We need a remote-controlled tracked mower for steep banks and orchard rows. Our customers are councils and fruit growers who still send people up there with brushcutters, and people get hurt. It has to cut 800 mm wide in one pass and work on slopes up to 45 degrees. It should travel at 3 km/h or more and obey the handset from 150 m away. Cut height has to be set from the handset, at least from 40 to 160 mm. They work far from any socket, so I want an hour of mowing between stops, and a stop of minutes, not hours. Any electrics should be 24 V, to suit the chargers our customers have.

It travels on a small trailer, so keep it within 1,450 mm wide, 1,300 mm long and 350 kg, and under 700 mm high to get below the branches. It lives outdoors in wet grass, dust and stones. Sooner or later somebody will drive it flat out into a tree, and it must survive that. Blade tips must stay under 96.5 m/s and the blades must stand still within 5 s of a stop. There has to be a stop button on the machine, and losing the radio signal must stop it too. Whoever stands behind it at the controls needs proper protection from the blades.

Plan on 300 a year. We're a small sheet-metal and welding works. That number won't pay for press tools or injection moulds, and a few people do all the assembly, so wear parts must come off with ordinary spanners.

# The design

The slope sets most of this machine, so I start there. I aim at 280 kg, but a tally of the pieces comes nearer 313, so I size for 313. That weighs 3,070 N. At 45 degrees, 2,171 N pulls downhill, and I add a tenth of the equal normal force for rolling drag, which makes 2,390 N. The blades come next: at 800 mm diameter, 96.5 m/s means at most 2,304 rpm. I govern at 2,280, which gives 95.5 m/s.

**Where the power comes from**

An engine of 40 N m at 2,280 rpm gives 9.5 kW. An hour of that from batteries means 9.5 kWh, over 60 kg even at 150 Wh/kg, and hours at a socket nobody has. So it burns petrol. Hydraulic track drive would work, but its pressure hoses would have to follow a moving engine. I choose an alternator and two electric gearmotors instead. About 19 N m of the crankshaft's torque goes to the 2.5 kW alternator and 21 N m stays for cutting.

The engine stands on the cutting deck and moves with it. Fixed in the frame, it would need a blade belt that follows 150 mm of lift. The blade hub is keyed straight to the crankshaft. A clutch and second spindle would need height, and at the highest cut the engine's top is at 569 mm under a roof line at 589. The price is that the blades turn whenever the engine runs. To cross a path with them stopped, the machine drives on its two 12 V, 22 Ah batteries, 528 Wh.

**Tracks and climbing**

Each track is a bought 150 x 60 x 37 belt in a triangle, with the sprocket high at the rear. A sprocket at ground level would sit in the mud and put its gearmotor in the deck's way. At z 331 the motors lie across the body and clear the raised deck by about 10 mm.

Eleven teeth at 60 mm pitch move 660 mm a turn on a 105 mm pitch radius. Climbing asks 2,390 x 0.105 / 2 = 125 N m a side, and the 35:1 gearmotor is rated at 131. At 3,000 / 35 = 86 rpm it travels 3.4 km/h. An 8 N m spring brake on each motor holds 8 x 35 = 280 N m, against 114 for standing on the slope. I reckon the tracks slip at 130 N m on bare rubber lugs, so that is the structure's load until they get spikes.

The track's pull acts 106 mm outside the gearbox flange. With slip-level pull in both runs, 2.5 kN, that is 260 N m on the side wall. An 8 mm doubler on the 5 mm plate spreads it, and reaches down behind two of the three gussets that stand over the track beam.

Four wheels a side run on sealed 6204 bearings. These are pressed in, so a worn wheel is swapped whole with its bearings, by its two axle bolts. Both end axles slide 20 mm each way in slots and are set by M12 screws. There is no suspension, which keeps the cut steady and the ride hard.

**Raising 95 kg of deck**

Two cross shafts carry 150 mm arms, so the deck hangs as a parallelogram and stays level. Separate screws at the corners would need synchronising. Here tie bars join 82 mm cranks on both shafts, and two actuators push the bars. The arms swing 30 degrees each way, which gives cuts from 30 to 180 mm. The worst place is the lowest cut: the deck rises 2.2 mm for each millimetre of rod, so 932 N x 2.2 is about 2.05 kN, or 1.0 kN for each 2 kN actuator. On a slope where the weight pulls square to the arms, it is 1.2 kN. Their screws lock themselves. Reamed levers, plain bushes and shoulder screws keep the linkage free, and the right-hand hanger forks are 5 mm wider so that the welded deck cannot bind it. The side wall stands 19 mm from the heads of the rear bar pins, too close for a hexagon key, so all these screws have hexagon heads for a spanner. The rear bar pins are 56 mm long under the head, so before one can be drawn, the deck must come down out of the frame with its lift shafts. The small bushes are pressed in, so each machine comes with an M8 draw bolt, a sleeve and a round nut with two flats. The nut is 13.5 mm across and 6 thick, passes the levers' 14 mm holes and fits the 10 mm between two cranks. These three tools are not in the model yet.

**Blades, and the person behind them**

Two swinging blades of 5 mm wear plate give way to stones. Each weighs about 0.45 kg with its middle 0.30 m out, so it pulls 0.45 x 239² x 0.30 = 7.7 kN. A 20 mm spigot in the carrier takes that, and the M12 screw only clamps. A countersunk screw would need a key, so this one has a hexagon head. The bush's flange is only 4 mm thick, which keeps the head 4.5 mm above the resting edge. At the rear a steel rim reaches 7 mm below the resting blade edge. The front rim is shallower, with slit rubber flaps, because grass must get in there.

At the highest cut the rear rim ends 173 mm above the ground. So a 4 mm steel apron, welded under the box's rear edge, comes down to 155 mm. With the machine nose-up by 45 degrees at the foot of a bank, it and its bolts still clear the ground by 22 mm. Below it hang slit flaps of 8 mm rubber, to 5 mm above a hard floor; in turf the 16 mm lugs sink deeper than that. Chains would hang straight down on a 45 degree climb and need 155 x 1.41 = 219 mm to touch the ground, but the blades are only 209 mm away. The rubber reaches 150 mm, and I estimate that on such a climb it sags back about 20 mm, which lifts its end by 2.

A ribbed belt inside the engine's pedestal drives the alternator at 4,500 rpm. Two plates under the deck come off to change it.

**Body, bumper and making it**

Body and deck are mostly laser-cut and folded S235, with square-tube edges. This suits our shop and 300 a year, and asks only for constant thickness, bend radii and open corners. Wheel cups are spun, which needs only a former. Sprockets are sand-cast with their teeth, which needs a pattern and draft. Wheel hubs and axles, the blade hub and the lift bushes are turned.

Stalled against a tree, both tracks push 2 x 130 / 0.105 = 2.5 kN on bare lugs. With spikes they may hold up to the motors' peak, 2 x 260 / 0.105 = 5.0 kN. The bumper spans 860 mm between its bolts, so the moment is then 1,075 N m. On a 40 x 30 x 2 tube's modulus of about 2,400 mm³ that would be some 450 MPa, above the 355 of S355. This tube is 40 x 40 x 3, with about 4,750 mm³, and sees some 225 MPa. S235 would leave almost nothing, so it is S355. Sleeves inside the tubes stop the bolts crushing them.

**Keeping fuel and water from the electrics**

Batteries, controllers, fuses and control board stand in a welded rear box with a gasketed lid. The 4.9 litre tank hangs in front of its splash wall, and a weighted pick-up follows the fuel on a slope. The motor leads pass the bulkhead in split grommets. The alternator leads, engine loom and fuel hose hang in loops, whose length for 150 mm of lift has still to be worked out. The aerial stands on the lid, outside the steel. The stop button cuts the relay coils: the contactor opens, the track brakes close, the ignition is earthed and a flywheel brake grips.

**Putting it together**

The sides are welded first and then joined by the box and front plate, and the apron is welded on under the box. Wheels and gearmotors follow, then the bumper and the apron's flaps. The deck is built complete with engine and lift shafts, raised from below and held by four M16 bolts. Then come the actuators, tracks, electrics, tank cover and hood. In service, the box lid comes off by eight screws and the hood by eight bolts. Blades change from below.

**Check against the brief**

- Cut width 800 mm: met. The tracks run outside it and press down grass that the next pass must take, so it cannot mow close to a wall.
- Cut height: 30 to 180 mm with the blades at rest. At speed I estimate that their edges swing up by 7 to 11 mm, so the top of the range is met and the 40 mm at the bottom is to be measured. With 11 mm the lowest cut would be 41, and the lift must then reach a little lower. At the lowest setting the deck walls are only 23 mm off the ground.
- Speed: met, 3.4 km/h against 3.
- 45 degrees, drive: to be tested. A straight climb asks 125 of 131 N m, but the parts still to be added may use up that margin, and turning on the bank asks more. At full speed both drives need 2.25 kW at the sprockets, about 2.65 kW electrical at 85% efficiency. That is slightly above the alternator, and the batteries cover the rest.
- 45 degrees, grip and balance: missed. The lugs must hold a pull equal to the load pressing them down. At the slip I reckon, 2.5 of 3.1 kN, they hold only to 39 degrees, so they need steel spikes. How many, how long and how they are held in the belt has to be worked out and tried on a bank, and the side walls need a check at the motors' peak, 260 N m a side. Standing still, it cannot tip sideways, since the tracks reach 618 mm out and the machine is 625 high. Nose-up is tighter: I estimate the centre of mass 320 mm up with the deck raised, and 360 mm ahead of the rear axle. That goes over at 48 degrees, so a tail skid behind each track must catch it; its reach has to be worked out, and driving onto a steep bank with it tested.
- 45 degrees, engine: to be tested. Its oil supply at that angle must be confirmed by the supplier, as must the gearbox bearings under the overhung sprocket.
- An hour's mowing: to be tested. At about 0.4 l/kWh, full power burns 3.8 l/h, so the tank lasts 1.3 h. Refilling takes minutes.
- Size: met, 1,288 of 1,450 mm wide over the track adjusters, about 1,165 of 1,300 long and 625 of 700 high. The tail skids and the bumper's buffers have 135 mm of length left to share.
- Mass: to be weighed. Both estimates, 280 and 313 kg, are under 350, but spikes, skids and buffers come on top. Beyond 14 kg of them a 45 degree climb asks more than the gearmotors' rated 131 N m, and a slightly slower gear must make up for it, for which 3.4 km/h leaves room.
- Tip speed: met at the governed 2,280 rpm, 95.5 m/s. The margin is only 24 rpm, so the governor's overshoot when the load drops is to be tested. Each engine's governor is then set lower by whatever it overshoots.
- Blade stop: met on paper. The rotor has about 0.2 kg m², so 0.2 x 239 / 15 N m = 3.2 s of the 5 allowed, before engine drag helps. To be timed.
- Tree: for a steady push the bumper's strength is met, with 225 of 355 MPa even at the motors' peak, but the side walls still await their check at that pull. Missed for a blow: flat out the machine brings 313 x 0.94² / 2 = 138 J, and the bumper springs back from about 20. Rubber buffers have to be sized for the rest, and the tube checked again for the force that they pass on. A running impact is then to be tested, and so is a tree that meets a track outside the 1,014 mm bumper.
- Radio: the receiver is rated for 200 m and has a failsafe. The handset is not part of this design, and one that also sets the cut height has still to be chosen. Range and signal-loss stop are to be tested.
- Stop button and 24 V: met.
- Wet and dust: to be tested. The electrics box has a gasketed lid, but its cooling air comes in through a filtered fan and leaves by open louvres.
- Protection at the rear: to be tested. Rim, apron and flaps stand between the blades and whoever is behind, and the flaps' 150 mm cannot reach blades 209 mm away. At the highest cut, stones that pass straight under the rim arrive below 160 mm, so mostly at the rubber. Thrown stones are to be tested there, and also slantwise past the apron's ends.
- Tooling: met, with no injection moulds and no press tools but a stock louvre punch for the rear panel.
- Spanners: met for tracks, wheels, sprockets, blades and lift pins. For the rear bar pins the deck must come down first. The wheel bearings leave with their wheels, and two spanners on the draw bolt pull the lift's small bushes.

**Before anyone sends it up a bank**

The track spikes, the tail skids and the bumper's buffers are not yet in the model that follows. All of them hold up release.

design.py (build123d, millimetres) builds the pieces and their assembly, and ends with product, the parts list, where each made piece names the folder of its shop programs. Its other words: bodies: what moves as one, the first standing still; joins: how the copies of a body hold; joints: a tree, each at 0 in the pose drawn; stops: copies that meet at the end of a range; loops: pins that close a linkage; couples: gears, screws, belts and cables; rolls: how it runs on the floor; cables: drawn only; order: each copy with the way it comes from, and how far; show: about six seconds of the product at work; along: threaded on before the wire is fixed; yearly: how many are made in a year; spec: the ratings, loads, sizes and flows of such a product; drives: what moves each axis; tools: tool points with their payload. Part 1 of 4:

FILE: design.py
"""Remote-controlled tracked slope mower, 800 mm cut. The front is toward -y; +x is the machine's left."""

import functools
import math

from build123d import *


def sin(a): return math.sin(math.radians(a))
def cos(a): return math.cos(math.radians(a))
def tan(a): return math.tan(math.radians(a))

# ---- stock
THIN, PLATE, FLAT, LEVER = 2, 4, 5, 8  # sheet and plate; each is bent to an inside radius of its thickness
TUBE, TUBE_WALL, TUBE_R = 40, 2, 3
PITCH = {3: 0.5, 4: 0.7, 6: 1, 8: 1.25, 10: 1.5, 12: 1.75, 16: 2}
CLEAR = {4: 4.5, 6: 6.6, 8: 9, 10: 11, 12: 13.5, 16: 17.5}
RIVET_HOLE, RIVET_HEAD = 9, 1.5  # M6 blind rivet nut
CLINCH_HOLE, STANDOFF_HOLE, STANDOFF_H = 8.7, 4.2, 20

# ---- body
BODY_X = 450  # outer face of the side walls
WALL_X, BAY_X, TUBE_X = BODY_X - FLAT, BODY_X - TUBE, BODY_X - TUBE / 2
GEARBOX_PAD, GEARBOX_PAD_AT, ACTUATOR_PAD_D = (164, 166), (737, 319), 80  # doublers inside the side plates
FRONT_Y, PEAK_Y, REAR_Y = 8, 645, 1073
FRONT_FOOT_Z, EAVE_Z, REAR_FOOT_Z = 276, 512, 290
RISE, FALL = 10, 19  # roof slopes
PEAK_Z = EAVE_Z + (PEAK_Y - FRONT_Y) * tan(RISE)
TAIL_Z = PEAK_Z - (REAR_Y - PEAK_Y) * tan(FALL)
FRONT_MITRE, PEAK_MITRE, REAR_MITRE = (90 - RISE) / 2, (RISE + FALL) / 2, (90 - FALL) / 2
FRONT_POST = (EAVE_Z - FRONT_FOOT_Z, 0, FRONT_MITRE)  # outer length, and the mitre at each end
TOP_RAIL = ((PEAK_Y - FRONT_Y) / cos(RISE), FRONT_MITRE, PEAK_MITRE)
REAR_RAIL = ((REAR_Y - PEAK_Y) / cos(FALL), PEAK_MITRE, REAR_MITRE)
REAR_POST = (TAIL_Z - REAR_FOOT_Z, REAR_MITRE, 0)
SILL_Z, SILL_W, SILL_END_Y, RELIEF = 325, 24, 432, 6
WINDOW_TOP_Y, WINDOW_KNEE = 412, (456, 452)
NOTCH, NOTCH_R = (172, 256), 28
FOOT_X, FOOT_Y = 530, (270, 880)
GUSSET_Y, GUSSET_W, GUSSET_H, GUSSET_SNIPE = (537, 669, 801), 74, 92, 6
SPARE_HOLES, SPARE_HOLE = [(214, 219), (258, 219)], 10
FAN_AT, FAN_HOLES = (984, 376), 71.5  # in the right side plate
FAN_SIZE, FAN_DEEP, FAN_BORE, FILTER_T = 80, 25, 76, 8
VENT_SLOTS, VENT_R, VENT_W, VENT_SWIRL = 12, (18, 34), (4, 7), 12
SOCKET_AT, SOCKET_SCREW, SOCKET_FLANGE, SOCKET_COLLAR, SOCKET_HINGE = (993, 431), 21, 4, (30, 10), 19.5  # in the left side plate
SOCKET_D, SOCKET_DEEP = 24, 32
HOOD_NOSE, HOOD_LENGTH, HOOD_SCOOP, HOOD_SKIRT = 12, 505, 97, 40
HOOD_BOLT_S, HOOD_BOLT_DROP = [50 + 134 * k for k in range(4)], 18
SWEEP = 4  # of each half of the front plate and the bumper
FACE_Y, FACE_Z, FACE_RETURN = FRONT_Y + 1, (328, 507), 29
FACE_APEX_Y = FACE_Y - BAY_X * tan(SWEEP)
LAMP_Z, LAMP_SLOT, LAMP_BOLT_S, LAMP_BOLT_DZ = 430, (380, 31), (50, 333), 32
LENS_T, LENS_HALF, LENS_H, LENS_R, LENS_HOLE = 3, 392, 88, 10, 9  # wide holes let the acrylic grow
HOLDER_S, HOLDER_W, HOLDER_DEEP, HOLDER_HOLE = (3, 380), 36, 22, 12
LED_SIZE, LED_SOCKET_S = (360, 24, 5), 140
BUMPER_Z, BUMPER_HALF, BUMPER_KNEE, BUMPER_SECTION, BUMPER_BEND_R = 302, 507, 395, (40, 40), 150
BUMPER_WALL, BUMPER_R = 3, 5  # for the motors' peak push
CRUSH_SLEEVE, CRUSH_PLAY = (16, 2.5), 0.4  # round the bumper's bolts, inside both tubes
COVER_FRONT, COVER_LIP, COVER_SIDE, COVER_EAR, COVER_BOLT_S = 54, 38, 34, 28, (42, 100)
COVER_FALL, COVER_LONG, COVER_SIDE_END = 16.5, 168, 148  # flatter than the rails, so that its rear edge laps over the box lid
COVER_HOLE, COVER_PLAY, COVER_SLEEVE = 62, 2, (6.4, 10)  # the sleeves bridge the play to each rail

# ---- rear box: welded shut, with a sealed lid, and all its electrics behind the splash wall
SHELF_Y, SHELF_Z, SPLASH_Y, BULKHEAD_Z, FLOOR_Z, LIP_Z = 700, 407, 846, 417, 296, 316
BULKHEAD_Y, PANEL_Y, PANEL_FOOT_Z = SPLASH_Y + THIN, 1068, 292  # front faces
DRAINS, DRAIN_D = [(s * x, y) for s in (1, -1) for x, y in ((430, 864), (395, 1052))], 6
BOX_FLANGE, LID_NUT_IN, LID_NUT_X = 34, 20, (130, 385)
LID_S, LID_HALF, LID_LIP, GASKET = (209, 455), 443, 25, (25, 2)  # the rivet nuts' heads stop the gasket's squeeze at a quarter
LID_NUT_S = ((SPLASH_Y - PEAK_Y) / cos(FALL) + LID_NUT_IN, (PANEL_Y + THIN - PEAK_Y) / cos(FALL) - LID_NUT_IN)
LID_NUTS = [(side * x, s) for s in LID_NUT_S for side in (1, -1) for x in LID_NUT_X]
AERIAL_AT, AERIAL_SIZE, AERIAL_STUD = (-300, 385), (60, 12), (12, 14)
LOUVRE, LOUVRES_AT = (80, 12, 7), [(x, 340 + 16 * k) for x in (245, 340) for k in range(7)]
DEVICE_HOLE, DEVICE_DEEP = 22.3, 34  # 22 mm panel devices
APRON_Z, APRON_SIDE = (155, REAR_FOOT_Z, PANEL_FOOT_Z + 20), 39  # lower edge, shoulders under the rear posts, top of the lap on the rear panel
APRON_BOLT_Z, APRON_PITCH, APRON_STRIP_HALF = 170, 105, 435
APRON_BOLT_X = [APRON_PITCH * k for k in range(-4, 5)]
APRON_FLAP_T, APRON_FLAP_Z, APRON_SLIT_Z = 8, (5, 185), 145  # the rubber is too short to reach the blades
STOP_AT, METER_AT, MASTER_AT = (-220, 420), (-340, 420), (113, 400)
BUTTONS_AT = [(x, 360) for x in (-220, -280, -340)]  # reset and start, engine stop, lamps
DEVICES = [STOP_AT, *BUTTONS_AT, METER_AT]
BATTERY, BATTERY_X, POST_AT = (181, 77, 167), 90.5, (65, 24)
FRAME_H, FRAME_PLAY, LINER = 30, 2, (25, 3)  # the foam liner takes up the play
BATTERY_Y, BATTERY_TOP = BULKHEAD_Y + THIN + BATTERY[1] / 2, FLOOR_Z + BATTERY[2]
CLAMP_HALF, CLAMP_LEGS, CLAMP_BOLT_Z, CLAMP_SLIDE, FOAM, FOAM_SQUEEZE = 175, (35, 27), 483, 4, (25, 6), 2
CLAMP_Z = BATTERY_TOP + FOAM[1] - FOAM_SQUEEZE
CLAMP_BOLTS = [(s * BATTERY_X, CLAMP_BOLT_Z) for s in (1, -1)]
CONTROLLER, CONTROLLER_AT, CONTROLLER_BOLT = (150, 92, 46), (97, 1006), 86
CONTROLLER_STUDS, CONTROLLER_STUD_H, CONTROLLER_SIGNAL = (55, 15), 16, -40  # plus and minus, M6, and the signal socket, along its top
CONTROLLER_PLUG, CONTROLLER_PLUG_OUT = (28, 24), 8  # phase and Hall sockets on its outer end
CONTACTOR_AT, CONTACTOR_BOLT, CONTACTOR_H, CONTACTOR_STUD, COIL_TURN = (288, 1028), 44, 84, 16, 60
FUSES_AT, FUSE_BOLT, FUSE_STUD, STUD_H = ((303, 973), (303, 932)), 58, 31, 40  # main and alternator
LEAD_FUSES_AT, LEAD_FUSE_BOLT, LEAD_FUSE_STUD, LEAD_FUSE_H = ((376, 1030), (376, 1005)), 24, 9, 26  # board and charging socket
BUS_AT, BUS_BOLT, BUS_STUDS = (322, 893), 80, [-60 + 24 * k for k in range(6)]  # minus bar
RECEIVER_AT, RECEIVER_BOLT = (-300, 887), 42
LOOM_X, LOOM_Z, LOOM_D, CLIP_Y, CLIP_TAIL, CLIP_T = 405, 436, 22, 745, 23, 1.5  # the looms over the shelf
LOOM_HOLE, MOTOR_HOLE, MOTOR_LEADS_X = 30, 40, 210
LOOM_HOLES = [(s * LOOM_X, LOOM_Z) for s in (1, -1)]
# The leads through each grommet: diameter, and place from its middle
LEFT_LOOM = {"plus": (9, 5, -2), "minus": (9, -5, -2), "lift": (5, 0, 7)}
RIGHT_LOOM = {"engine": (7, 4, 3), "lamps": (4, -4, 4), "lift": (5, 0, -5)}
MOTOR_LEADS = {"U": (6.5, 0, 9), "V": (6.5, 0, 0), "W": (6.5, 0, -9), "Hall": (6, 10, 0)}
FLOOR_UNITS = [(CONTACTOR_AT, CONTACTOR_BOLT), *[(p, FUSE_BOLT) for p in FUSES_AT], *[(p, LEAD_FUSE_BOLT) for p in LEAD_FUSES_AT], (BUS_AT, BUS_BOLT), (RECEIVER_AT, RECEIVER_BOLT),
               *[((s * CONTROLLER_AT[0], CONTROLLER_AT[1]), CONTROLLER_BOLT) for s in (1, -1)]]
FLOOR_NUTS = [(x + s * dx, y) for (x, y), dx in FLOOR_UNITS for s in (1, -1)]
SHELF_NUTS = [(s * (LOOM_X - CLIP_TAIL), CLIP_Y) for s in (1, -1)]
BOARD, BOARD_AT, BOARD_HOLE = (180, 130, 1.6), (-314, 970), 3.2
BOARD_Z = FLOOR_Z - THIN + STANDOFF_H
BOARD_HOLES = [(x, y) for x in (-85, 0, 85) for y in (-60, 60)]
PLUGS = {"supply": (72, 53), "contactor": (28, 56), "stop": (14, 56), "start": (-14, 56), "engine stop": (-25, 56), "lamp button": (-36, 56), "meter": (-48, 56), "fan": (-72, 56),
         "left lift": (72, -53), "right lift": (56, -53), "engine": (22, -53), "lamps": (-14, -56), "receiver": (-30, -56), "left drive": (-48, -56), "right drive": (-68, -56)}

# ---- fuel tank, 5 litres, narrow and deep under the rear cover; places run down the cover from its front edge
TANK_MIDDLE = 254  # its filler stands in the middle of its lid
TANK_T, TANK_X, TANK_S, TANK_DEEP, TANK_BRIM, TANK_LAP = 1.5, 125, (10, 146), 152, (21, 4), 3
TANK_BOLTS = [(side * (TANK_X + 12), s) for side in (1, -1) for s in (22, 134)]
TANK_STUD = (6, 12)  # clinched flush into the cover
FILLER_AT, OUTLET_DEEP = (0, sum(TANK_S) / 2), 110  # the outlet is in the front wall
NECK_D, NECK_BORE, NECK_FLANGE, NECK_H, NECK_THREAD, NECK_PITCH, NECK_RELIEF = 45, 36, (50, 3), 15, 9, 2, 42
CAP_D, COLLAR = 66, (48.5, 62.5)  # the rubber collar is stretched over the neck, and seals it in the cover
BOSS_D, BOSS_H, BOSS_SPIGOT, BOSS_TAP = 22, 12, 18, 12
TAP_SEAL, TAP_THREAD, TAP_BODY, TAP_NIPPLE, HOSE_D, HOSE_GRIP = (12.2, 18, 1.5), 14, 22, (26, 14), 11, 14

# ---- running gear
TRACK_X, TRACK_W, TRACK_LINKS, CARCASS, LUG_H = 543, 150, 37, 14, 16  # rubber track 150 x 60 x 37
TRACK_PHASE = 10  # from the start of the upper run to the first sprocket pocket
POCKET, HORN_X, HORN_H, CENTRE_PAD, MOULD_SEAM = (32, 24, 11.5), 20, 20, (24, 22, 4), 1
WHEEL_D = 130
AXLE_Z = LUG_H + CARCASS + WHEEL_D / 2
BEAM_Y, IDLER_DY, ROLLER_DY = 532, 388, 119
WHEEL_Y = [BEAM_Y - IDLER_DY, BEAM_Y - ROLLER_DY, BEAM_Y + ROLLER_DY, BEAM_Y + IDLER_DY]
BEAM_W, BEAM_Z, BEAM_TOP_DY, BEAM_NOSE_DY, BEAM_KNEE, BEAM_NOTCH = 132, (57, 178), 350, 13, (398, 153), (64, 286)
BEAM_GAP = BEAM_W - 2 * PLATE
TENSION, SLOT_W = 20, 13  # travel each way from the middle of the slot
BRACKET_W, BRACKET_HEEL, BRACKET_TOE, BRACKET_OUT, SCREW_OUT = 30, 15, 25, 32, 19
LUG_DY, LUG_OUT, TENSION_SCREW, JAM_NUT_H = 92, 35, 100, 6
CUP_T, CUP_DEEP, CUP_R, CUP_X = 3, 30, 6, 28
HUB_D, HUB_SEAT_D, HUB_BORE, HUB_HALF = 60, 55, 42, 57
BEARING = (20, 47, 14)  # 6204
AXLE_D, AXLE_JOURNAL, AXLE_THREAD, BEARING_FIT = 25, 19.99, 26, 0.02
AXLE_WASHER, AXLE_SHIM = (13, 33, 3), 0.5
SPACER_D, SPACER_BORE, SPACER_NOSE = 40, 20.3, 1  # the spacers, not the axle's ends, bear on the beam, across its slots
SPACER_L, AXLE_HALF = BEAM_GAP / 2 - AXLE_SHIM - HUB_HALF, BEAM_GAP / 2 - AXLE_SHIM - 1
SPROCKET_AT, TEETH, ROOT_R, TOOTH_H, TOOTH_W, TOOTH_BASE, TOOTH_TIP = (757, 331), 11, 98, 10, 18, 24, 13
RIM_R, RIM_W, WEB_T, BOSS_R, DRAFT = 84, 26, 12, 32, 3
HUB_IN, HUB_OUT, HUB_RECESS = 59, 14, (43, 5)  # the hub's ends from the teeth's middle, and the seat of the end washer
SPROCKET_BORE_L = HUB_IN + HUB_OUT - HUB_RECESS[1]
KIDNEY_R, KIDNEY_W, KIDNEY_ARC = 57, 28, 58
DRIVE_SHAFT, DRIVE_SHOULDER, DRIVE_KEY = 32, 40, (10, 8, 63, 5)  # DIN 6885 key: width, height, length, depth in the shaft
DRIVE_D, DRIVE_PILOT, DRIVE_BOLT, GEARBOX_L, MOTOR_L, BRAKE_L, DRIVE_RATIO = 100, 80, 38, 120, 175, 48, 35
DRIVE_X = WALL_X - LEVER
GEARBOX_SCREW, GEARBOX_WASHER = (10, 30), (10.5, 20, 2)
MOTOR_BOX_Y = 60  # the motor's leads leave its terminal box to the rear
MOTOR_HOLES = [(s * MOTOR_LEADS_X, SPROCKET_AT[1]) for s in (1, -1)]

# ---- deck lift
PIVOT_Y, PIVOT_Z = (112, 632), 302
ARM, ARM_SWING, ARM_RISE = 150, 30, 12  # swing each way from level; the pin's height over the pivot as drawn
ARM_ANGLE = math.degrees(math.asin(ARM_RISE / ARM))
ARM_X = (350, 50)  # front and rear
CRANK, CRANK_LEAN, LINK_X, LINK_GAP, LINK_PLAY = 82, 8, 398, 30, 0.7
CRANK_PIN = (CRANK * sin(CRANK_LEAN), PIVOT_Z + CRANK * cos(CRANK_LEAN))
HANGER_PIN = (ARM * cos(ARM_ANGLE), PIVOT_Z + ARM_RISE)
LEVER_HUB_R, LEVER_TIP_R, LEVER_BORE = 27, 16, 35.3
PIN_D, PIN_BUSH = 12, (12.06, 14, 9, 20, 1)  # bush: bore as pressed in, outside, length, flange, its thickness
LIFT_AXLE_D, LIFT_AXLE_THREAD, LIFT_AXLE_SINK, LIFT_TUBE, LIFT_TUBE_HALF = 25, 29, 18, (35, 3.5), 424
LIFT_END_PLAY = 1  # to each side plate; at the axle a shim ring fills it
LIFT_AXLE_HALF, PIVOT_WASHER = WALL_X - LIFT_END_PLAY, (17, 35, 3)
LIFT_BUSH = (25.2, 27.7, 25, 32, LIFT_AXLE_HALF - LIFT_TUBE_HALF, 2)  # floats in the tube's raw bore: bore, journal, its length, head, its length, chamfer
BAR_H, EAR, EAR_R, EAR_FOOT, WEB_CLEAR = 35, (116, 72), 15, 44, 26
BAR_TAIL = 13  # from the rear pin to the bar's flat end, which clears the gearbox's flange at the lowest cut
HANGER_GAP = {1: 10, -1: 15}  # the left forks locate the deck, and the right ones leave the arms room to float
HANGER_FOOT, HANGER_R, HANGER_TAB, TAB_PLAY = 100, 18, 40, 0.3
ACTUATOR_AT, EYE_D, EYE_W, ROD_D, PISTON = (505, 440), 10, 20, 29, (33.6, 15)
ROD_EYE = (PIVOT_Y[0] + CRANK_PIN[0] + EAR[0], CRANK_PIN[1] + EAR[1])
ACTUATOR_STEPS, ACTUATOR_MOTOR_Y = (17, 62, 102, 162, 170), 46  # from the rear pin: gear case, collar, tube, wiper, end
STUB_D, STUB_JOURNAL, STUB_THREAD, STUB_TAP = 25, 9.95, 14, 18
STUB_X = WALL_X - FLAT
STUB_L = STUB_X - LINK_X - EYE_W / 2 - 0.3

# ---- deck and rotor
DECK_Y, DECK_Z, DECK_X, DECK_HALF, DECK_R = 465, 206, 430, 475, 650
DECK_WALL_H, DECK_WALL_HALF = 96, 311  # side walls and rear rim reach 7 below the cutting edge
OPENING_X, OPENING_W = (-113, 305), 226  # under both pulleys
TAIL_PIPE_AT, TAIL_PIPE_D, TAIL_PIPE_HOLE, TAIL_PIPE_DROP = (150, -225), 28, 36, 16  # the exhaust leaves through the deck
RIM_H, RIM_ARC = 50, 41
SKIRT_T, SKIRT_H, SKIRT_ARC, FLAPS, SLIT = 5, 126, 41.4, 7, (3, 92)
STRIP_T, STRIP_H, STRIP_ARC, SKIRT_BOLT_DROP = 3, 25, 40.7, 15
SKIRT_BOLT_ANGLES = [4.6 * (k - 8.5) for k in range(18)]
GUARD_T, GUARD_X, GUARD_Y, GUARD_HOLE = 3, (-138, 330), (0.5, 123), 51  # each of two halves
GUARD_BOLTS = [(x, y) for x in (-126, 318) for y in (25, 100)]
PEDESTAL_X, PEDESTAL_W, PEDESTAL_H, PEDESTAL_HOLE = 335, 260, 50, 72
BELT_VENT, BELT_VENTS, BELT_VENT_PITCH, BELT_VENT_DROP = (60, 8), 7, 85, 33
ENGINE_Z, ENGINE_BOLT, ENGINE_RPM = DECK_Z + PEDESTAL_H, 90, 2280  # 4 x M10 on the engine's 254 bolt circle
CRANKSHAFT, CRANK_KEY, CRANK_SHOULDER, CRANK_END = 25.4, 6.35, 10, 80  # 1 inch keyed engine shaft
PULLEY_D, PULLEY_H, ALTERNATOR_PULLEY = 140, 26, 71
BELT_DROP = CRANK_SHOULDER + PULLEY_H / 2
RIBS, RIB_PITCH, RIB_W, RIB_H, GROOVE_H, BELT_BACK = 6, 3.56, 3, 2.4, 3.4, 2.4  # 6 PK, ISO 9982
ALTERNATOR_X, ALTERNATOR_D, ALTERNATOR_EAR, ALTERNATOR_SLIDE = 247, 124, 80, 30
JACK_X, JACK_Z, JACK_LUG, JACK_SCREW = 160, 16, (36, 28), 40  # the screw that tensions the belt
CUT_D, EDGE_Z, BLADE_PIVOT, BLADE_W, BLADE_HEEL, BEVEL, BEVEL_FROM, BEVEL_LAND = 800, 117, 220, 60, 30, 25, 104, 0.5
BLADE_KNEE, BLADE_DROP, BLADE_RAMP, BLADE_BEND_R = 50, 16, 20, 15  # cranked down, so that the edge is the rotor's lowest part
BLADE_L = round(math.sqrt((CUT_D / 2) ** 2 - (BLADE_W / 2) ** 2)) - BLADE_PIVOT
BLADE_PLAY = 0.8  # between carrier and flange, so that a thick, coated blade still swings
BLADE_BUSH = (26, FLAT + BLADE_PLAY, 38, 4, 13)  # sleeve, its length, flange, its thickness, bore; the screw's head stays above the edge
BUSH_SPIGOT, BUSH_FIT = (20, 7), 0.03  # the spigot takes the blade's pull
CARRIER_Z, CARRIER_R, CARRIER_BOLT_R = EDGE_Z + BLADE_DROP + BLADE_BUSH[1], (56, 32), 35
SPINDLE_D, SPINDLE_FLANGE, SPINDLE_SPIGOT, SPINDLE_BORE, SPINDLE_KEYED = 45, (90, 12), 6, 36, 48
SPINDLE_TOP = ENGINE_Z - CRANK_SHOULDER - PULLEY_H
SPINDLE_L = SPINDLE_TOP - CARRIER_Z - LEVER

UP, DOWN = (Align.CENTER, Align.CENTER, Align.MIN), (Align.CENTER, Align.CENTER, Align.MAX)


# ================================================================ shared features

def folded(line, t, r=None):
    """Section of a folded sheet: one face runs along line and the metal lies to its left."""
    r, near = r or t, [Vector(p) for p in line]
    ways = [(b - a).normalized() for a, b in zip(near, near[1:])]
    lefts = [Vector(-w.Y, w.X) for w in ways]
    far = [p + (a + b) * t / (1 + a.dot(b)) for p, a, b in zip(near, lefts[:1] + lefts, lefts + lefts[-1:])]
    with BuildSketch() as section:
        Polygon(*near, *far[::-1], align=None)
        for k in range(1, len(near) - 1):
            outer, inner = (near[k], far[k]) if ways[k - 1].cross(ways[k]).Z > 0 else (far[k], near[k])
            fillet(section.vertices().sort_by_distance(outer)[0], r + t)
            fillet(section.vertices().sort_by_distance(inner)[0], r)
    return section.sketch


def turned(*points):
    """A solid of revolution about z, from its half section as (diameter, z)."""
    with BuildPart() as part:
        with BuildSketch(Plane.XZ):
            Polygon(*[(d / 2, z) for d, z in points], align=None)
        revolve(axis=Axis.Z)
    return part.part


def ring(bore, outside, z0, z1):
    return turned((bore, z0), (outside, z0), (outside, z1), (bore, z1))


def tap_depths(d, length):
    """Tap drill, and the depth of its full diameter, for a blind thread."""
    return round(d - PITCH[d] + 0.01, 1), length + 3 * PITCH[d]


def tapped(d, length):
    """A blind tapped hole that runs down from z = 0."""
    core, deep = tap_depths(d, length)
    return turned((0, 0), (0, -deep - core / 2 / tan(70)), (core, -deep), (core, -length), (d, -length), (d, 0))


def wrapped(circles):
    """A taut outline round circles (x, y, r), listed anticlockwise."""
    spots = [((a[0] + a[2] * cos(n), a[1] + a[2] * sin(n)), (b[0] + b[2] * cos(n), b[1] + b[2] * sin(n))) for a, b, n in runs(circles)]
    with BuildSketch() as outline:
        with BuildLine():
            for (start, end), (following, _) in zip(spots, spots[1:] + spots[:1]):
                run = Line(start, end)
                TangentArc(end, following, tangent=run % 1)
        make_face()
    return outline.sketch


def runs(circles):
    """Each straight run round the circles: from, to, and the angle of its outward normal."""
    return [(a, b, math.degrees(math.atan2(b[1] - a[1], b[0] - a[0]) - math.acos((a[2] - b[2]) / math.dist(a[:2], b[:2]))))
            for a, b in zip(circles, circles[1:] + circles[:1])]


def at(point, z, x=None):
    return Location(Plane(origin=point, z_dir=z, x_dir=x or ((0, 1, 0) if abs(z[0]) > 0.9 else (1, 0, 0))))


# ================================================================ frame and skin

def under_top(y): return EAVE_Z + (y - FRONT_Y) * tan(RISE) - TUBE / cos(RISE)
def on_rear(y): return PEAK_Z - (y - PEAK_Y) * tan(FALL)
def under_rear(y): return on_rear(y) - TUBE / cos(FALL)


def make_side_plate(side):
    """Its outer face lies on x = 0."""
    vent = wrapped([(VENT_R[0], 0, VENT_W[0] / 2), (VENT_R[1] * cos(VENT_SWIRL), VENT_R[1] * sin(VENT_SWIRL), VENT_W[1] / 2)])
    ridge = PEAK_Y + (TUBE / cos(RISE) - TUBE / cos(FALL)) / (tan(RISE) + tan(FALL))
    front, rear, low, high = FRONT_Y + TUBE, REAR_Y - TUBE, BEAM_Z[1] + 2 * FLAT + 2, SILL_Z - 2 * FLAT - 2
    with BuildPart() as plate:
        with BuildSketch(Plane.YZ) as outline:
            with BuildLine():
                Polyline((SILL_END_Y, SILL_Z), (SILL_END_Y, high), (front, high), (front, FRONT_FOOT_Z), NOTCH, (NOTCH[0], low), (FOOT_Y[1], low), (rear, REAR_FOOT_Z),
                                (rear, under_rear(rear)), (ridge, under_top(ridge)), (WINDOW_TOP_Y, under_top(WINDOW_TOP_Y)), WINDOW_KNEE)
                TangentArc(WINDOW_KNEE, (SILL_END_Y, SILL_Z), tangent=Vector(WINDOW_KNEE) - Vector(WINDOW_TOP_Y, under_top(WINDOW_TOP_Y)))
            make_face()
            fillet(outline.vertices().sort_by_distance((*NOTCH, 0))[0], NOTCH_R)
            with Locations(*[(y, PIVOT_Z) for y in PIVOT_Y]):
                Circle(CLEAR[16] / 2, mode=Mode.SUBTRACT)
            with Locations(ACTUATOR_AT):
                Circle(CLEAR[10] / 2, mode=Mode.SUBTRACT)
            with Locations(SPROCKET_AT):
                Circle(DRIVE_PILOT / 2 + 1, mode=Mode.SUBTRACT)
                with GridLocations(2 * DRIVE_BOLT, 2 * DRIVE_BOLT, 2, 2):
                    Circle(CLEAR[10] / 2, mode=Mode.SUBTRACT)
            with Locations(*SPARE_HOLES):
                Circle(SPARE_HOLE / 2, mode=Mode.SUBTRACT)
            if side > 0:
                with Locations(SOCKET_AT):
                    Circle(SOCKET_D / 2 + 0.25, mode=Mode.SUBTRACT)
                    with GridLocations(2 * SOCKET_SCREW, 0, 2, 1):
                        Circle(CLEAR[4] / 2, mode=Mode.SUBTRACT)
            else:
                with Locations(FAN_AT):
                    with GridLocations(FAN_HOLES, FAN_HOLES, 2, 2):
                        Circle(CLEAR[4] / 2, mode=Mode.SUBTRACT)
                    with PolarLocations(0, VENT_SLOTS):
                        add(vent, mode=Mode.SUBTRACT)
        extrude(amount=FLAT, dir=(-1, 0, 0))
        extrude(Plane.XZ.offset(-front) * folded([(0, high), (0, SILL_Z), (-SILL_W, SILL_Z)], FLAT), amount=SILL_END_Y - RELIEF - front, dir=(0, 1, 0))
        extrude(Plane.XZ.offset(-FOOT_Y[0]) * folded([(-FLAT, low), (-FLAT, BEAM_Z[1]), (FOOT_X - BODY_X, BEAM_Z[1])], FLAT), amount=FOOT_Y[1] - FOOT_Y[0], dir=(0, 1, 0))
        if side < 0:
            mirror(about=Plane.YZ, mode=Mode.REPLACE)
    return plate.part


def make_side_plate_left(): return make_side_plate(1)
def make_side_plate_right(): return make_side_plate(-1)


def make_gearbox_pad():
    """Spreads the overhung sprocket's load down to the gussets.."""
    with BuildPart() as pad:
        with BuildSketch():
            with Locations(Vector(GEARBOX_PAD_AT) - Vector(SPROCKET_AT)):
                RectangleRounded(*GEARBOX_PAD, 12)
            Circle(DRIVE_PILOT / 2 + 0.15, mode=Mode.SUBTRACT)
            with GridLocations(2 * DRIVE_BOLT, 2 * DRIVE_BOLT, 2, 2):
                Circle(CLEAR[10] / 2, mode=Mode.SUBTRACT)
        extrude(amount=LEVER / 2, both=True)
    return pad.part


def make_actuator_pad():
    return ring(CLEAR[10], ACTUATOR_PAD_D, 0, FLAT)


# Holes in the frame tubes: where the drill enters, its way, diameter and depth.
FRONT_POST_HOLES = [((BUMPER_Z - FRONT_FOOT_Z, 0, 0), (0, 0, -1), CLEAR[10], TUBE)]
TOP_RAIL_HOLES = [((s, TUBE / 2, -HOOD_BOLT_DROP), (0, -1, 0), RIVET_HOLE, TUBE) for s in HOOD_BOLT_S]
REAR_RAIL_HOLES = [((s, TUBE / 2, -TUBE / 2), (0, -1, 0), COVER_SLEEVE[1] + 0.2, TUBE) for s in COVER_BOLT_S]


def make_frame_tube(length, first, last, holes):
    """Along x, its outer face on z = 0."""
    with BuildPart() as tube:
        with BuildSketch(Plane.YZ):
            with Locations((0, -TUBE / 2)):
                RectangleRounded(TUBE, TUBE, TUBE_R)
                RectangleRounded(TUBE - 2 * TUBE_WALL, TUBE - 2 * TUBE_WALL, TUBE_R - TUBE_WALL, mode=Mode.SUBTRACT)
        extrude(amount=length)
        split(bisect_by=Plane(origin=(0, 0, 0), z_dir=(cos(first), 0, sin(first))))
        split(bisect_by=Plane(origin=(length, 0, 0), z_dir=(-cos(last), 0, sin(last))))
        for start, way, d, depth in holes:
            with Locations(at(start, way)):
                Cylinder(d / 2, depth, align=UP, mode=Mode.SUBTRACT)
    return tube.part


def make_front_post(): return make_frame_tube(*FRONT_POST, FRONT_POST_HOLES)
def make_top_rail(): return make_frame_tube(*TOP_RAIL, TOP_RAIL_HOLES)
def make_rear_rail(): return make_frame_tube(*REAR_RAIL, REAR_RAIL_HOLES)
def make_rear_post(): return make_frame_tube(*REAR_POST, [])


def make_track_beam():
    half, nose_r = BEAM_W / 2, AXLE_Z - BEAM_Z[0]
    nose = IDLER_DY + BEAM_NOSE_DY
    with BuildPart() as beam:
        extrude(Plane.XZ * folded([(half, BEAM_Z[0]), (half, BEAM_Z[1]), (-half, BEAM_Z[1]), (-half, BEAM_Z[0])], PLATE), amount=nose + nose_r, both=True)
        with BuildSketch(Plane.YZ):
            with BuildLine():
                Polyline((nose, AXLE_Z + nose_r), (BEAM_KNEE[0], AXLE_Z + nose_r), BEAM_KNEE, (BEAM_TOP_DY, BEAM_Z[1] - 2 * PLATE - 1), (BEAM_TOP_DY, BEAM_Z[1]), (0, BEAM_Z[1]), (0, BEAM_Z[0]), (nose, BEAM_Z[0]))
                ThreePointArc((nose, BEAM_Z[0]), (nose + nose_r, AXLE_Z), (nose, AXLE_Z + nose_r))
            make_face()
            with Locations((IDLER_DY, AXLE_Z)):
                SlotCenterToCenter(2 * TENSION - SLOT_W + 12, SLOT_W, mode=Mode.SUBTRACT)
            with Locations((ROLLER_DY, AXLE_Z)):
                Circle(SLOT_W / 2, mode=Mode.SUBTRACT)
            mirror(about=Plane.YZ)
        extrude(amount=half, both=True, mode=Mode.INTERSECT)
        with BuildSketch(Plane.XY.offset(BEAM_Z[1])):  # the track's guide horns pass here
            with GridLocations(0, 2 * BEAM_TOP_DY, 1, 2):
                RectangleRounded(BEAM_NOTCH[0], 2 * (BEAM_TOP_DY - BEAM_NOTCH[1]), 12)
        extrude(amount=-PLATE, mode=Mode.SUBTRACT)
    return beam.part


def make_gusset():
    with BuildPart() as gusset:
        with BuildSketch():
            Polygon((GUSSET_SNIPE, 0), (GUSSET_W, 0), (GUSSET_W, PLATE), (PLATE, GUSSET_H), (0, GUSSET_H), (0, GUSSET_SNIPE), align=None)
        extrude(amount=PLATE / 2, both=True)
    return gusset.part


def make_tensioner_lug():
    with BuildPart() as lug:
        with BuildSketch() as outline:
            Rectangle(LUG_OUT, BRACKET_W, align=(Align.MIN, Align.CENTER))
            fillet(outline.vertices().group_by(Axis.X)[-1], 3)
            with Locations((SCREW_OUT, 0)):
                Circle(CLEAR[12] / 2, mode=Mode.SUBTRACT)
        extrude(amount=FLAT / 2, both=True)
    return lug.part


def face_half(side):
    """On the front plate's outer face, at the apex and the lamp's height: z points out, and side * x runs to the post."""
    return at((0, FACE_APEX_Y, LAMP_Z), (side * sin(SWEEP), -cos(SWEEP), 0), (cos(SWEEP), side * sin(SWEEP), 0))


LAMP_BOLTS = [face_half(side) * Pos(side * s, dz) for side in (1, -1) for s in LAMP_BOLT_S for dz in (LAMP_BOLT_DZ, -LAMP_BOLT_DZ)]


def make_front_plate():
    with BuildPart() as plate:
        line = [(-BAY_X, FACE_Y + FACE_RETURN), (-BAY_X, FACE_Y), (0, FACE_APEX_Y), (BAY_X, FACE_Y), (BAY_X, FACE_Y + FACE_RETURN)]
        extrude(Plane.XY.offset(FACE_Z[0]) * folded(line, THIN), amount=FACE_Z[1] - FACE_Z[0], dir=(0, 0, 1))
        for side in (1, -1):
            with BuildSketch(Plane(face_half(side))):
                with Locations((side * (LAMP_SLOT[0] / 2 - 5), 0)):
                    RectangleRounded(LAMP_SLOT[0] + 10, LAMP_SLOT[1], 3)
            extrude(amount=5 * THIN, both=True, mode=Mode.SUBTRACT)
        with Locations(*LAMP_BOLTS):
            Cylinder(CLEAR[6] / 2, 4 * THIN, mode=Mode.SUBTRACT)
    return plate.part


def make_lamp_lens():
    apex = FACE_APEX_Y + THIN / cos(SWEEP)
    end = (LENS_HALF * cos(SWEEP), apex + LENS_HALF * sin(SWEEP))
    with BuildPart() as lens:
        extrude(Plane.XY.offset(LAMP_Z) * folded([(-end[0], end[1]), (0, apex), end], LENS_T, LENS_R), amount=LENS_H / 2, both=True)
        with Locations(*LAMP_BOLTS):
            Cylinder(LENS_HOLE / 2, 4 * (THIN + LENS_T), mode=Mode.SUBTRACT)
    return lens.part


def make_lamp_holder():
    """A hat section along x; its brims lie on z = 0, against the lens."""
    half, middle = HOLDER_W / 2, sum(HOLDER_S) / 2
    with BuildPart() as holder:
        line = [(LENS_H / 2, 0), (half - THIN, 0), (half - THIN, THIN - HOLDER_DEEP), (THIN - half, THIN - HOLDER_DEEP), (THIN - half, 0), (-LENS_H / 2, 0)]
        extrude(Plane.YZ * folded(line, THIN), amount=middle - HOLDER_S[0], both=True)
        with Locations(*[(s - middle, dz) for s in LAMP_BOLT_S for dz in (LAMP_BOLT_DZ, -LAMP_BOLT_DZ)]):
            Hole(CLEAR[6] / 2)
        with GridLocations(2 * LED_SOCKET_S, 0, 2, 1):
            Hole(HOLDER_HOLE / 2)
    return holder.part


BUMPER_PATH = [(-BUMPER_HALF, 0), (-BUMPER_KNEE, 0), (0, -BUMPER_KNEE * tan(SWEEP)), (BUMPER_KNEE, 0), (BUMPER_HALF, 0)]


def make_bumper():
    with BuildPart() as bumper:
        with BuildLine() as path:
            FilletPolyline(*BUMPER_PATH, radius=BUMPER_BEND_R)
        with BuildSketch(Plane.YZ.offset(-BUMPER_HALF)):
            RectangleRounded(*BUMPER_SECTION, BUMPER_R)
            RectangleRounded(*[v - 2 * BUMPER_WALL for v in BUMPER_SECTION], BUMPER_R - BUMPER_WALL, mode=Mode.SUBTRACT)
        sweep(path=path.wire())
        with Locations(*[at((s * TUBE_X, 0, 0), (0, 1, 0)) for s in (1, -1)]):
            Hole(CLEAR[10] / 2)
    return bumper.part


def make_crush_sleeve(tube, wall=TUBE_WALL):
    """Takes a bolt's pull between the walls of a tube.."""
    return ring(CRUSH_SLEEVE[0] - 2 * CRUSH_SLEEVE[1], CRUSH_SLEEVE[0], 0, tube - 2 * wall - CRUSH_PLAY)


def make_bumper_sleeve(): return make_crush_sleeve(BUMPER_SECTION[0], BUMPER_WALL)
def make_post_sleeve(): return make_crush_sleeve(TUBE)


def make_hood():
    """y runs up the roof from the eave; the underside lies on z = 0."""
    half = BODY_X + RIVET_HEAD
    with BuildPart() as hood:
        line = [(-half, THIN - HOOD_SKIRT), (-half, 0), (half, 0), (half, THIN - HOOD_SKIRT)]
        extrude(Plane.XZ.offset(HOOD_NOSE) * folded(line, THIN), amount=HOOD_NOSE + HOOD_LENGTH, dir=(0, 1, 0))
        with BuildSketch():
            with BuildLine():
                ThreePointArc((-BAY_X, HOOD_LENGTH), (0, HOOD_LENGTH - HOOD_SCOOP), (BAY_X, HOOD_LENGTH))
                Line((BAY_X, HOOD_LENGTH), (-BAY_X, HOOD_LENGTH))
            make_face()
        extrude(amount=2 * THIN, both=True, mode=Mode.SUBTRACT)
        fillet(hood.edges().filter_by(Axis.X).group_by(Axis.Z)[0], 8)
        with Locations(*[at((0, s, -HOOD_BOLT_DROP), (1, 0, 0)) for s in HOOD_BOLT_S]):
            Hole(CLEAR[6] / 2 + 0.5)
    return hood.part


ROOF = at((0, FRONT_Y, EAVE_Z), (0, -sin(RISE), cos(RISE)))
REAR_ROOF = at((0, PEAK_Y, PEAK_Z), (0, sin(FALL), cos(FALL)))
COVER = REAR_ROOF * Pos(0, COVER_FRONT) * Rot(FALL - COVER_FALL, 0, 0)


def make_rear_cover():
    """y runs down from its front edge; the top lies on z = 0. Its front lip is the cross member behind the open bay."""
    half, first = BAY_X - COVER_PLAY, 3 * THIN
    with BuildPart() as cover:
        extrude(Plane.YZ * folded([(COVER_LONG, 0), (0, 0), (0, -COVER_LIP)], THIN), amount=half - first, both=True)
        line = [(half, -COVER_SIDE), (half, 0), (-half, 0), (-half, -COVER_SIDE)]
        extrude(Plane.XZ.offset(-first) * folded(line, THIN), amount=COVER_SIDE_END - first, dir=(0, 1, 0))
        with Locations(*[(s * (half - THIN / 2), first, -first) for s in (1, -1)]):
            Box(THIN, first + COVER_FRONT - COVER_EAR, COVER_SIDE - first, align=(Align.CENTER, Align.MAX, Align.MAX))
        for s, d in zip(COVER_BOLT_S, (CLEAR[6] + 1, CLINCH_HOLE)):
            with Locations(COVER.inverse() * REAR_ROOF * at((0, s, -TUBE / 2), (1, 0, 0))):
                Hole(d / 2)
        with Locations((TANK_MIDDLE, 0)):
            with Locations(*TANK_BOLTS):
                Hole(TANK_STUD[0] / 2)
            with Locations(FILLER_AT):
                Hole(COVER_HOLE / 2)
    return cover.part


def on_splash_wall(spots, y=SPLASH_Y, way=-1):
    return [at((x, y, z), (0, way, 0)) for x, z in spots]


def lid_nuts(row):
    """In the roof's plane, on the splash wall's flange or on the rear panel's."""
    return [REAR_ROOF * Pos(x, s) for x, s in LID_NUTS if s == LID_NUT_S[row]]


def make_tray():
    """Bulkhead, floor and rear lip in one folded sheet."""
    under = FLOOR_Z - THIN
    with BuildPart() as tray:
        line = [(BULKHEAD_Y, BULKHEAD_Z), (BULKHEAD_Y, under), (PANEL_Y, under), (PANEL_Y, LIP_Z)]
        extrude(Plane.YZ * folded(line, THIN), amount=WALL_X, both=True)
        with Locations(*[(s * BODY_X, REAR_Y, FLOOR_Z) for s in (1, -1)]):  # round the rear posts
            Box(2 * TUBE + 1, 2 * TUBE + 1, 100, mode=Mode.SUBTRACT)
        for spots, d in ((FLOOR_NUTS, CLINCH_HOLE), (DRAINS, DRAIN_D), ([(BOARD_AT[0] + x, BOARD_AT[1] + y) for x, y in BOARD_HOLES], STANDOFF_HOLE)):
            with Locations(*[(x, y, FLOOR_Z) for x, y in spots]):
                Cylinder(d / 2, 4 * THIN, mode=Mode.SUBTRACT)
        with Locations(*on_splash_wall(MOTOR_HOLES, BULKHEAD_Y)):
            Cylinder(MOTOR_HOLE / 2, 4 * THIN, mode=Mode.SUBTRACT)
    return tray.part


def make_splash_wall():
    """Shelf over the motors, wall and lid flange in one sheet: spilt fuel and rain meet no seam, and run off forward.."""
    top, foot = (SPLASH_Y, on_rear(SPLASH_Y)), [(SPLASH_Y, SHELF_Z), (SHELF_Y, SHELF_Z)]
    with BuildPart() as wall:
        extrude(Plane.YZ * folded([(top[0] + BOX_FLANGE * cos(FALL), top[1] - BOX_FLANGE * sin(FALL)), top, *foot], THIN), amount=BAY_X, both=True)
        extrude(Plane.YZ * folded([(SPLASH_Y, under_rear(SPLASH_Y + THIN)), *foot], THIN), amount=WALL_X, both=True)  # wider under the rails
        for places, d in ((on_splash_wall(LOOM_HOLES), LOOM_HOLE), (on_splash_wall(CLAMP_BOLTS), CLINCH_HOLE), ([Pos(x, y, SHELF_Z) for x, y in SHELF_NUTS], CLINCH_HOLE), (lid_nuts(0), RIVET_HOLE)):
            with Locations(*places):
                Cylinder(d / 2, 4 * THIN, mode=Mode.SUBTRACT)
    return wall.part


def on_panel(x, z, out=THIN):
    return at((x, PANEL_Y + out, z), (0, 1, 0))


def panel_blank():
    """The rear panel without its louvres."""
    y = PANEL_Y + THIN
    with BuildPart() as blank:
        line = [(y, PANEL_FOOT_Z), (y, on_rear(y)), (y - BOX_FLANGE * cos(FALL), on_rear(y) + BOX_FLANGE * sin(FALL))]
        extrude(Plane.YZ * folded(line, THIN), amount=BAY_X, both=True)
        for places, d in (([on_panel(*p) for p in (*DEVICES, MASTER_AT)], DEVICE_HOLE), (lid_nuts(1), RIVET_HOLE)):
            with Locations(*places):
                Cylinder(d / 2, 4 * THIN, mode=Mode.SUBTRACT)
    return blank.part


def make_rear_panel():
    """Welded in between the rear posts."""
    long, wide, high = LOUVRE
    with BuildPart() as hood:
        with BuildSketch(Plane.YZ):
            Polygon((0, -wide / 2), (high, -wide / 2), (0, wide / 2), align=None)
        extrude(amount=long / 2, both=True)
        with BuildSketch():
            Polygon((-long / 2, 0), (long / 2, 0), (long / 2 - high, high), (high - long / 2, high), align=None)
        extrude(amount=wide, both=True, mode=Mode.INTERSECT)
    with BuildPart() as panel:
        add(panel_blank())
        for y, mode in ((PANEL_Y + THIN, Mode.ADD), (PANEL_Y, Mode.SUBTRACT)):
            with Locations(*[(x, y, z) for x, z in LOUVRES_AT]):
                add(hood.part, mode=mode)
    return panel.part


def make_apron():
    """Hangs under the rear box, between the blades and whoever stands behind."""
    (low, foot, top), y = APRON_Z, PANEL_Y + THIN
    with BuildPart() as apron:
        line = [(BODY_X, y + PLATE - APRON_SIDE), (BODY_X, y + PLATE), (-BODY_X, y + PLATE), (-BODY_X, y + PLATE - APRON_SIDE)]
        extrude(Plane.XY.offset(low) * folded(line, PLATE), amount=foot - low, dir=(0, 0, 1))
        with Locations((0, y, foot)):  # laps over the rear panel, between the posts
            Box(2 * (BAY_X - 2), PLATE, top - foot, align=(Align.CENTER, Align.MIN, Align.MIN))
        with Locations(*[on_panel(x, APRON_BOLT_Z) for x in APRON_BOLT_X]):
            Cylinder(CLEAR[6] / 2, 4 * PLATE, mode=Mode.SUBTRACT)
    return apron.part


def make_apron_flap():
    """Lies on z = 0 and hangs toward +y from its bolts, slit between them."""
    low, top = APRON_FLAP_Z
    with BuildPart() as flap:
        with Locations((0, APRON_BOLT_Z - top, 0)):
            Box(2 * BODY_X, top - low, APRON_FLAP_T, align=(Align.CENTER, Align.MIN, Align.MIN))
        with Locations(*[(x, 0) for x in APRON_BOLT_X]):
            Hole(CLEAR[6] / 2)
        with Locations(*[(x + APRON_PITCH / 2, APRON_BOLT_Z - APRON_SLIT_Z, 0) for x in APRON_BOLT_X[:-1]]):
            Box(SLIT[0], APRON_SLIT_Z, 4 * APRON_FLAP_T, align=(Align.CENTER, Align.MIN, Align.CENTER), mode=Mode.SUBTRACT)
    return flap.part


def make_apron_strip():
    with BuildPart() as strip:
        Box(2 * APRON_STRIP_HALF, STRIP_H, STRIP_T, align=UP)
        with Locations(*[(x, 0) for x in APRON_BOLT_X]):
            Hole(CLEAR[6] / 2)
    return strip.part


def make_box_lid():
    """y runs down the roof from the peak."""
    front, back = LID_S
    with BuildPart() as lid:
        extrude(Plane.YZ * folded([(front, 0), (back, 0), (back + LID_LIP * sin(FALL), -LID_LIP * cos(FALL))], THIN), amount=LID_HALF, both=True)
        with Locations(*LID_NUTS):
            Hole(CLEAR[6] / 2 + 0.5)
        with Locations(AERIAL_AT):
            Hole(AERIAL_STUD[0] / 2 + 0.25)
    return lid.part


def make_lid_gasket():
    """Foam strip on both flanges and both rails.."""
    (wide, thick), span = GASKET, LID_NUT_S[1] - LID_NUT_S[0]
    with BuildPart() as gasket:
        with BuildSketch():
            with Locations((0, sum(LID_NUT_S) / 2)):
                Rectangle(2 * TUBE_X + wide, span + wide)
                Rectangle(2 * TUBE_X - wide, span - wide, mode=Mode.SUBTRACT)
            with Locations(*LID_NUTS):
                Circle(7, mode=Mode.SUBTRACT)
        extrude(amount=thick)
    return gasket.part


def make_battery_clamp():
    """Its heel is the origin."""
    with BuildPart() as clamp:
        extrude(Plane.YZ * folded([(0, CLAMP_LEGS[1]), (0, 0), (CLAMP_LEGS[0], 0)], THIN), amount=CLAMP_HALF, both=True)
        with BuildSketch(Plane.XZ):
            with Locations(*[(x, z - CLAMP_Z) for x, z in CLAMP_BOLTS]):
                SlotCenterToCenter(CLAMP_SLIDE, CLEAR[6], rotation=90)
        extrude(amount=-THIN, mode=Mode.SUBTRACT)
    return clamp.part


def make_battery_foam():
    with BuildPart() as foam:
        Box(2 * CLAMP_HALF, *FOAM, align=(Align.CENTER, Align.MAX, Align.MAX))
    return foam.part


def make_fence(gap, t, high):
    """Round three sides of both batteries."""
    half, front, back = BATTERY_X + BATTERY[0] / 2 + gap, BULKHEAD_Y + 3 * THIN, BATTERY_Y + BATTERY[1] / 2 + gap
    with BuildPart() as fence:
        extrude(folded([(-half, front), (-half, back), (half, back), (half, front)], t), amount=high, dir=(0, 0, 1))
    return fence.part


def make_battery_frame(): return make_fence(FRAME_PLAY, THIN, FRAME_H)
def make_frame_liner(): return make_fence(FRAME_PLAY - LINER[1], LINER[1], LINER[0])


# ================================================================ fuel tank

OUTLET_SEAT = at((0, TANK_S[0], -OUTLET_DEEP), (0, -1, 0))


def make_tank_lid():
    with BuildPart() as lid:
        with BuildSketch():
            with Locations((0, sum(TANK_S) / 2)):
                RectangleRounded(2 * (TANK_X + TANK_BRIM[0]), TANK_S[1] - TANK_S[0] + 2 * TANK_BRIM[1], 5)
            with Locations(*TANK_BOLTS):
                Circle(CLEAR[6] / 2, mode=Mode.SUBTRACT)
            with Locations(FILLER_AT):
                Circle(NECK_D / 2 + 0.1, mode=Mode.SUBTRACT)
        extrude(amount=TANK_T)
    return lid.part


def make_tank_trough():
    """Bottom and both sides, between the front and the end."""
    with BuildPart() as trough:
        line = [(-TANK_X, 0), (-TANK_X, -TANK_DEEP), (TANK_X, -TANK_DEEP), (TANK_X, 0)]
        extrude(Plane.XZ.offset(-TANK_S[0] - TANK_T) * folded(line, TANK_T), amount=TANK_S[1] - TANK_S[0] - 2 * TANK_T, dir=(0, 1, 0))
    return trough.part


def make_tank_end(outlet=False):
    """Stands proud of the trough for a fillet weld; its top edge lies on y = 0."""
    with BuildPart() as end:
        with BuildSketch() as outline:
            Rectangle(2 * (TANK_X + TANK_LAP), TANK_DEEP + TANK_LAP, align=(Align.CENTER, Align.MAX))
            fillet(outline.vertices().group_by(Axis.Y)[0], 6)
            if outlet:
                with Locations((0, -OUTLET_DEEP)):
                    Circle(BOSS_SPIGOT / 2 + 0.1, mode=Mode.SUBTRACT)
        extrude(amount=-TANK_T)
    return end.part


def make_tank_front(): return make_tank_end(outlet=True)


def make_filler_neck():
    """Seats on the tank's lid at z = 0; M45 x 2 for the cap."""
    (wide, thick), root = NECK_FLANGE, NECK_H - NECK_THREAD
    return turned((NECK_BORE, -TANK_T), (NECK_D, -TANK_T), (NECK_D, 0), (wide, 0), (wide, thick), (NECK_RELIEF, thick), (NECK_RELIEF, root), (NECK_D, root),
                  (NECK_D, NECK_H - 1.5), (NECK_D - 3, NECK_H), (NECK_BORE, NECK_H))


def make_outlet_boss():
    return turned((BOSS_TAP, -TANK_T), (BOSS_SPIGOT, -TANK_T), (BOSS_SPIGOT, 0), (BOSS_D, 0), (BOSS_D, BOSS_H - 0.5), (BOSS_D - 1, BOSS_H), (BOSS_TAP, BOSS_H))

# ================================================================ running gear

def make_wheel_cup():
    with BuildPart() as cup:
        revolve(Plane.XZ * folded([(HUB_SEAT_D / 2 + 0.1, 0), (WHEEL_D / 2, 0), (WHEEL_D / 2, CUP_DEEP)], CUP_T, CUP_R), axis=Axis.Z)
    return cup.part


def make_wheel_hub():
    """Seats for two 6204 bearings, N7."""
    seat, floor = BEARING[1] - BEARING_FIT, HUB_HALF - BEARING[2]
    half = [(HUB_D, CUP_X), (HUB_SEAT_D, CUP_X), (HUB_SEAT_D, HUB_HALF - 0.5), (HUB_SEAT_D - 1, HUB_HALF), (seat + 1, HUB_HALF), (seat, HUB_HALF - 0.5), (seat, floor), (HUB_BORE, floor)]
    return turned(*half, *[(d, -z) for d, z in half[::-1]])


def make_wheel_axle():
    end, shoulder = AXLE_HALF, HUB_HALF - BEARING[2]
    half = [(AXLE_D, shoulder), (AXLE_JOURNAL, shoulder), (AXLE_JOURNAL, end - 0.5), (AXLE_JOURNAL - 1, end), (0, end)]
    with BuildPart() as axle:
        add(turned(*half, *[(d, -z) for d, z in half[::-1]]))
        with Locations(*[at((0, 0, s * end), (0, 0, s)) for s in (1, -1)]):
            add(tapped(12, AXLE_THREAD), mode=Mode.SUBTRACT)
    return axle.part


def make_axle_spacer():
    """Its nose seats on the bearing's inner ring at z = 0."""
    return turned((SPACER_BORE, 0), (AXLE_D, 0), (AXLE_D, SPACER_NOSE), (SPACER_D, SPACER_NOSE), (SPACER_D, SPACER_L), (SPACER_BORE, SPACER_L))


def make_tensioner_bracket():
    """Lies on z = 0 round the axle bolt; its toe stands up toward +x."""
    with BuildPart() as bracket:
        extrude(Plane.XZ * folded([(-BRACKET_HEEL, 0), (BRACKET_TOE, 0), (BRACKET_TOE, BRACKET_OUT)], PLATE), amount=BRACKET_W / 2, both=True)
        Hole(SLOT_W / 2)
        with Locations(at((BRACKET_TOE, 0, SCREW_OUT), (1, 0, 0))):
            Cylinder(SLOT_W / 2, 3 * PLATE, mode=Mode.SUBTRACT)
    return bracket.part


def sprocket_blank(stock=0):
    """The casting about z, parted on z = 0, with stock on the hub's ends; +z faces the gearbox."""
    lean = tan(DRAFT)
    short, long = [(BOSS_R - (end + stock - WEB_T / 2) * lean, end + stock) for end in (HUB_OUT, HUB_IN)]
    with BuildPart() as blank:
        with BuildSketch(Plane.XZ) as section:
            Polygon((0, 0), (ROOT_R, 0), (ROOT_R - RIM_W / 2 * lean, RIM_W / 2), (RIM_R + 2, RIM_W / 2), (RIM_R, WEB_T / 2), (BOSS_R, WEB_T / 2), short, (0, short[1]), align=None)
            fillet([v for v in section.vertices() if abs(v.Y - WEB_T / 2) < 0.01], 4)
            fillet([v for v in section.vertices() if abs(v.Y - RIM_W / 2) < 0.01], 2)
        revolve(axis=Axis.Z)
        for k in range(TEETH):
            for z, less in ((0, 0), (TOOTH_W / 2, TOOTH_W / 2 * lean)):
                with BuildSketch(Plane.XY.offset(z).rotated((0, 0, 360 * k / TEETH))):
                    base, tip = TOOTH_BASE / 2 + 2 - less, TOOTH_TIP / 2 - less
                    Polygon((ROOT_R - 4, -base), (ROOT_R + TOOTH_H - less, -tip), (ROOT_R + TOOTH_H - less, tip), (ROOT_R - 4, base), align=None)
            loft(ruled=True)
        for k in range(3):
            for z, more in ((0, 0), (WEB_T, WEB_T * lean)):
                with BuildSketch(Plane.XY.offset(z).rotated((0, 0, 120 * k))):
                    SlotArc(Edge.make_circle(KIDNEY_R, start_angle=-KIDNEY_ARC / 2, end_angle=KIDNEY_ARC / 2), KIDNEY_W + 2 * more)
            loft(ruled=True, mode=Mode.SUBTRACT)
        mirror(about=Plane.XY)
        add(turned((0, short[1]), (2 * short[0], short[1]), (2 * long[0], long[1]), (0, long[1])))
    return blank.part


KEYWAY_TO = DRIVE_SHAFT / 2 + 3.3


def make_sprocket():
    seat = HUB_IN - SPROCKET_BORE_L
    with BuildPart() as sprocket:
        add(sprocket_blank())
        add(turned((0, -HUB_OUT), (HUB_RECESS[0], -HUB_OUT), (HUB_RECESS[0], seat), (DRIVE_SHAFT, seat), (DRIVE_SHAFT, HUB_IN - 0.8), (DRIVE_SHAFT + 1.6, HUB_IN), (0, HUB_IN)), mode=Mode.SUBTRACT)
        Box(KEYWAY_TO, DRIVE_KEY[0], 2 * HUB_IN, align=(Align.MIN, Align.CENTER, Align.CENTER), mode=Mode.SUBTRACT)
    return sprocket.part


def track_wheels(more):
    """Sprocket, front idler and rear idler as (y, z, radius), with more on each radius."""
    return [(*SPROCKET_AT, ROOT_R + more), (WHEEL_Y[0], AXLE_Z, WHEEL_D / 2 + more), (WHEEL_Y[3], AXLE_Z, WHEEL_D / 2 + more)]


def track_links():
    """For each link, its sprocket pocket on the cord line: (y, z, angle of the outward normal)."""
    legs, taut = [], runs(track_wheels(CARCASS / 2))
    for (a, b, n), (_, _, following) in zip(taut, taut[1:] + taut[:1]):
        legs.append((math.sqrt(math.dist(a[:2], b[:2]) ** 2 - (a[2] - b[2]) ** 2), a, n, False))
        legs.append((math.radians((following - n) % 360) * b[2], b, n, True))
    step, links = sum(leg[0] for leg in legs) / TRACK_LINKS, []
    for k in range(TRACK_LINKS):
        s = TRACK_PHASE + k * step
        for length, (y, z, r), n, curved in legs:
            if s <= length:
                n, s = (n + math.degrees(s / r), 0) if curved else (n, s)
                links.append((y + r * cos(n) - s * sin(n), z + r * sin(n) + s * cos(n), n))
                break
            s -= length
    return links


SPROCKET_PHASE = track_links()[-1][2]
LUG_CREST = [(-74, 1), (-74, 10), (-56, 4), (-46, 1), (-36, 8), (-15, 9), (-15, 0), (-32, -2), (-42, -8), (-44, -18), (-53, -18), (-56, -7)]
LUG_ROOT = [(-74.8, -10), (-74.8, 21), (-56, 16), (-47, 13), (-38, 19), (-10, 21), (-10, -11), (-28, -13), (-35, -17), (-38, -27), (-59, -27), (-64, -15)]
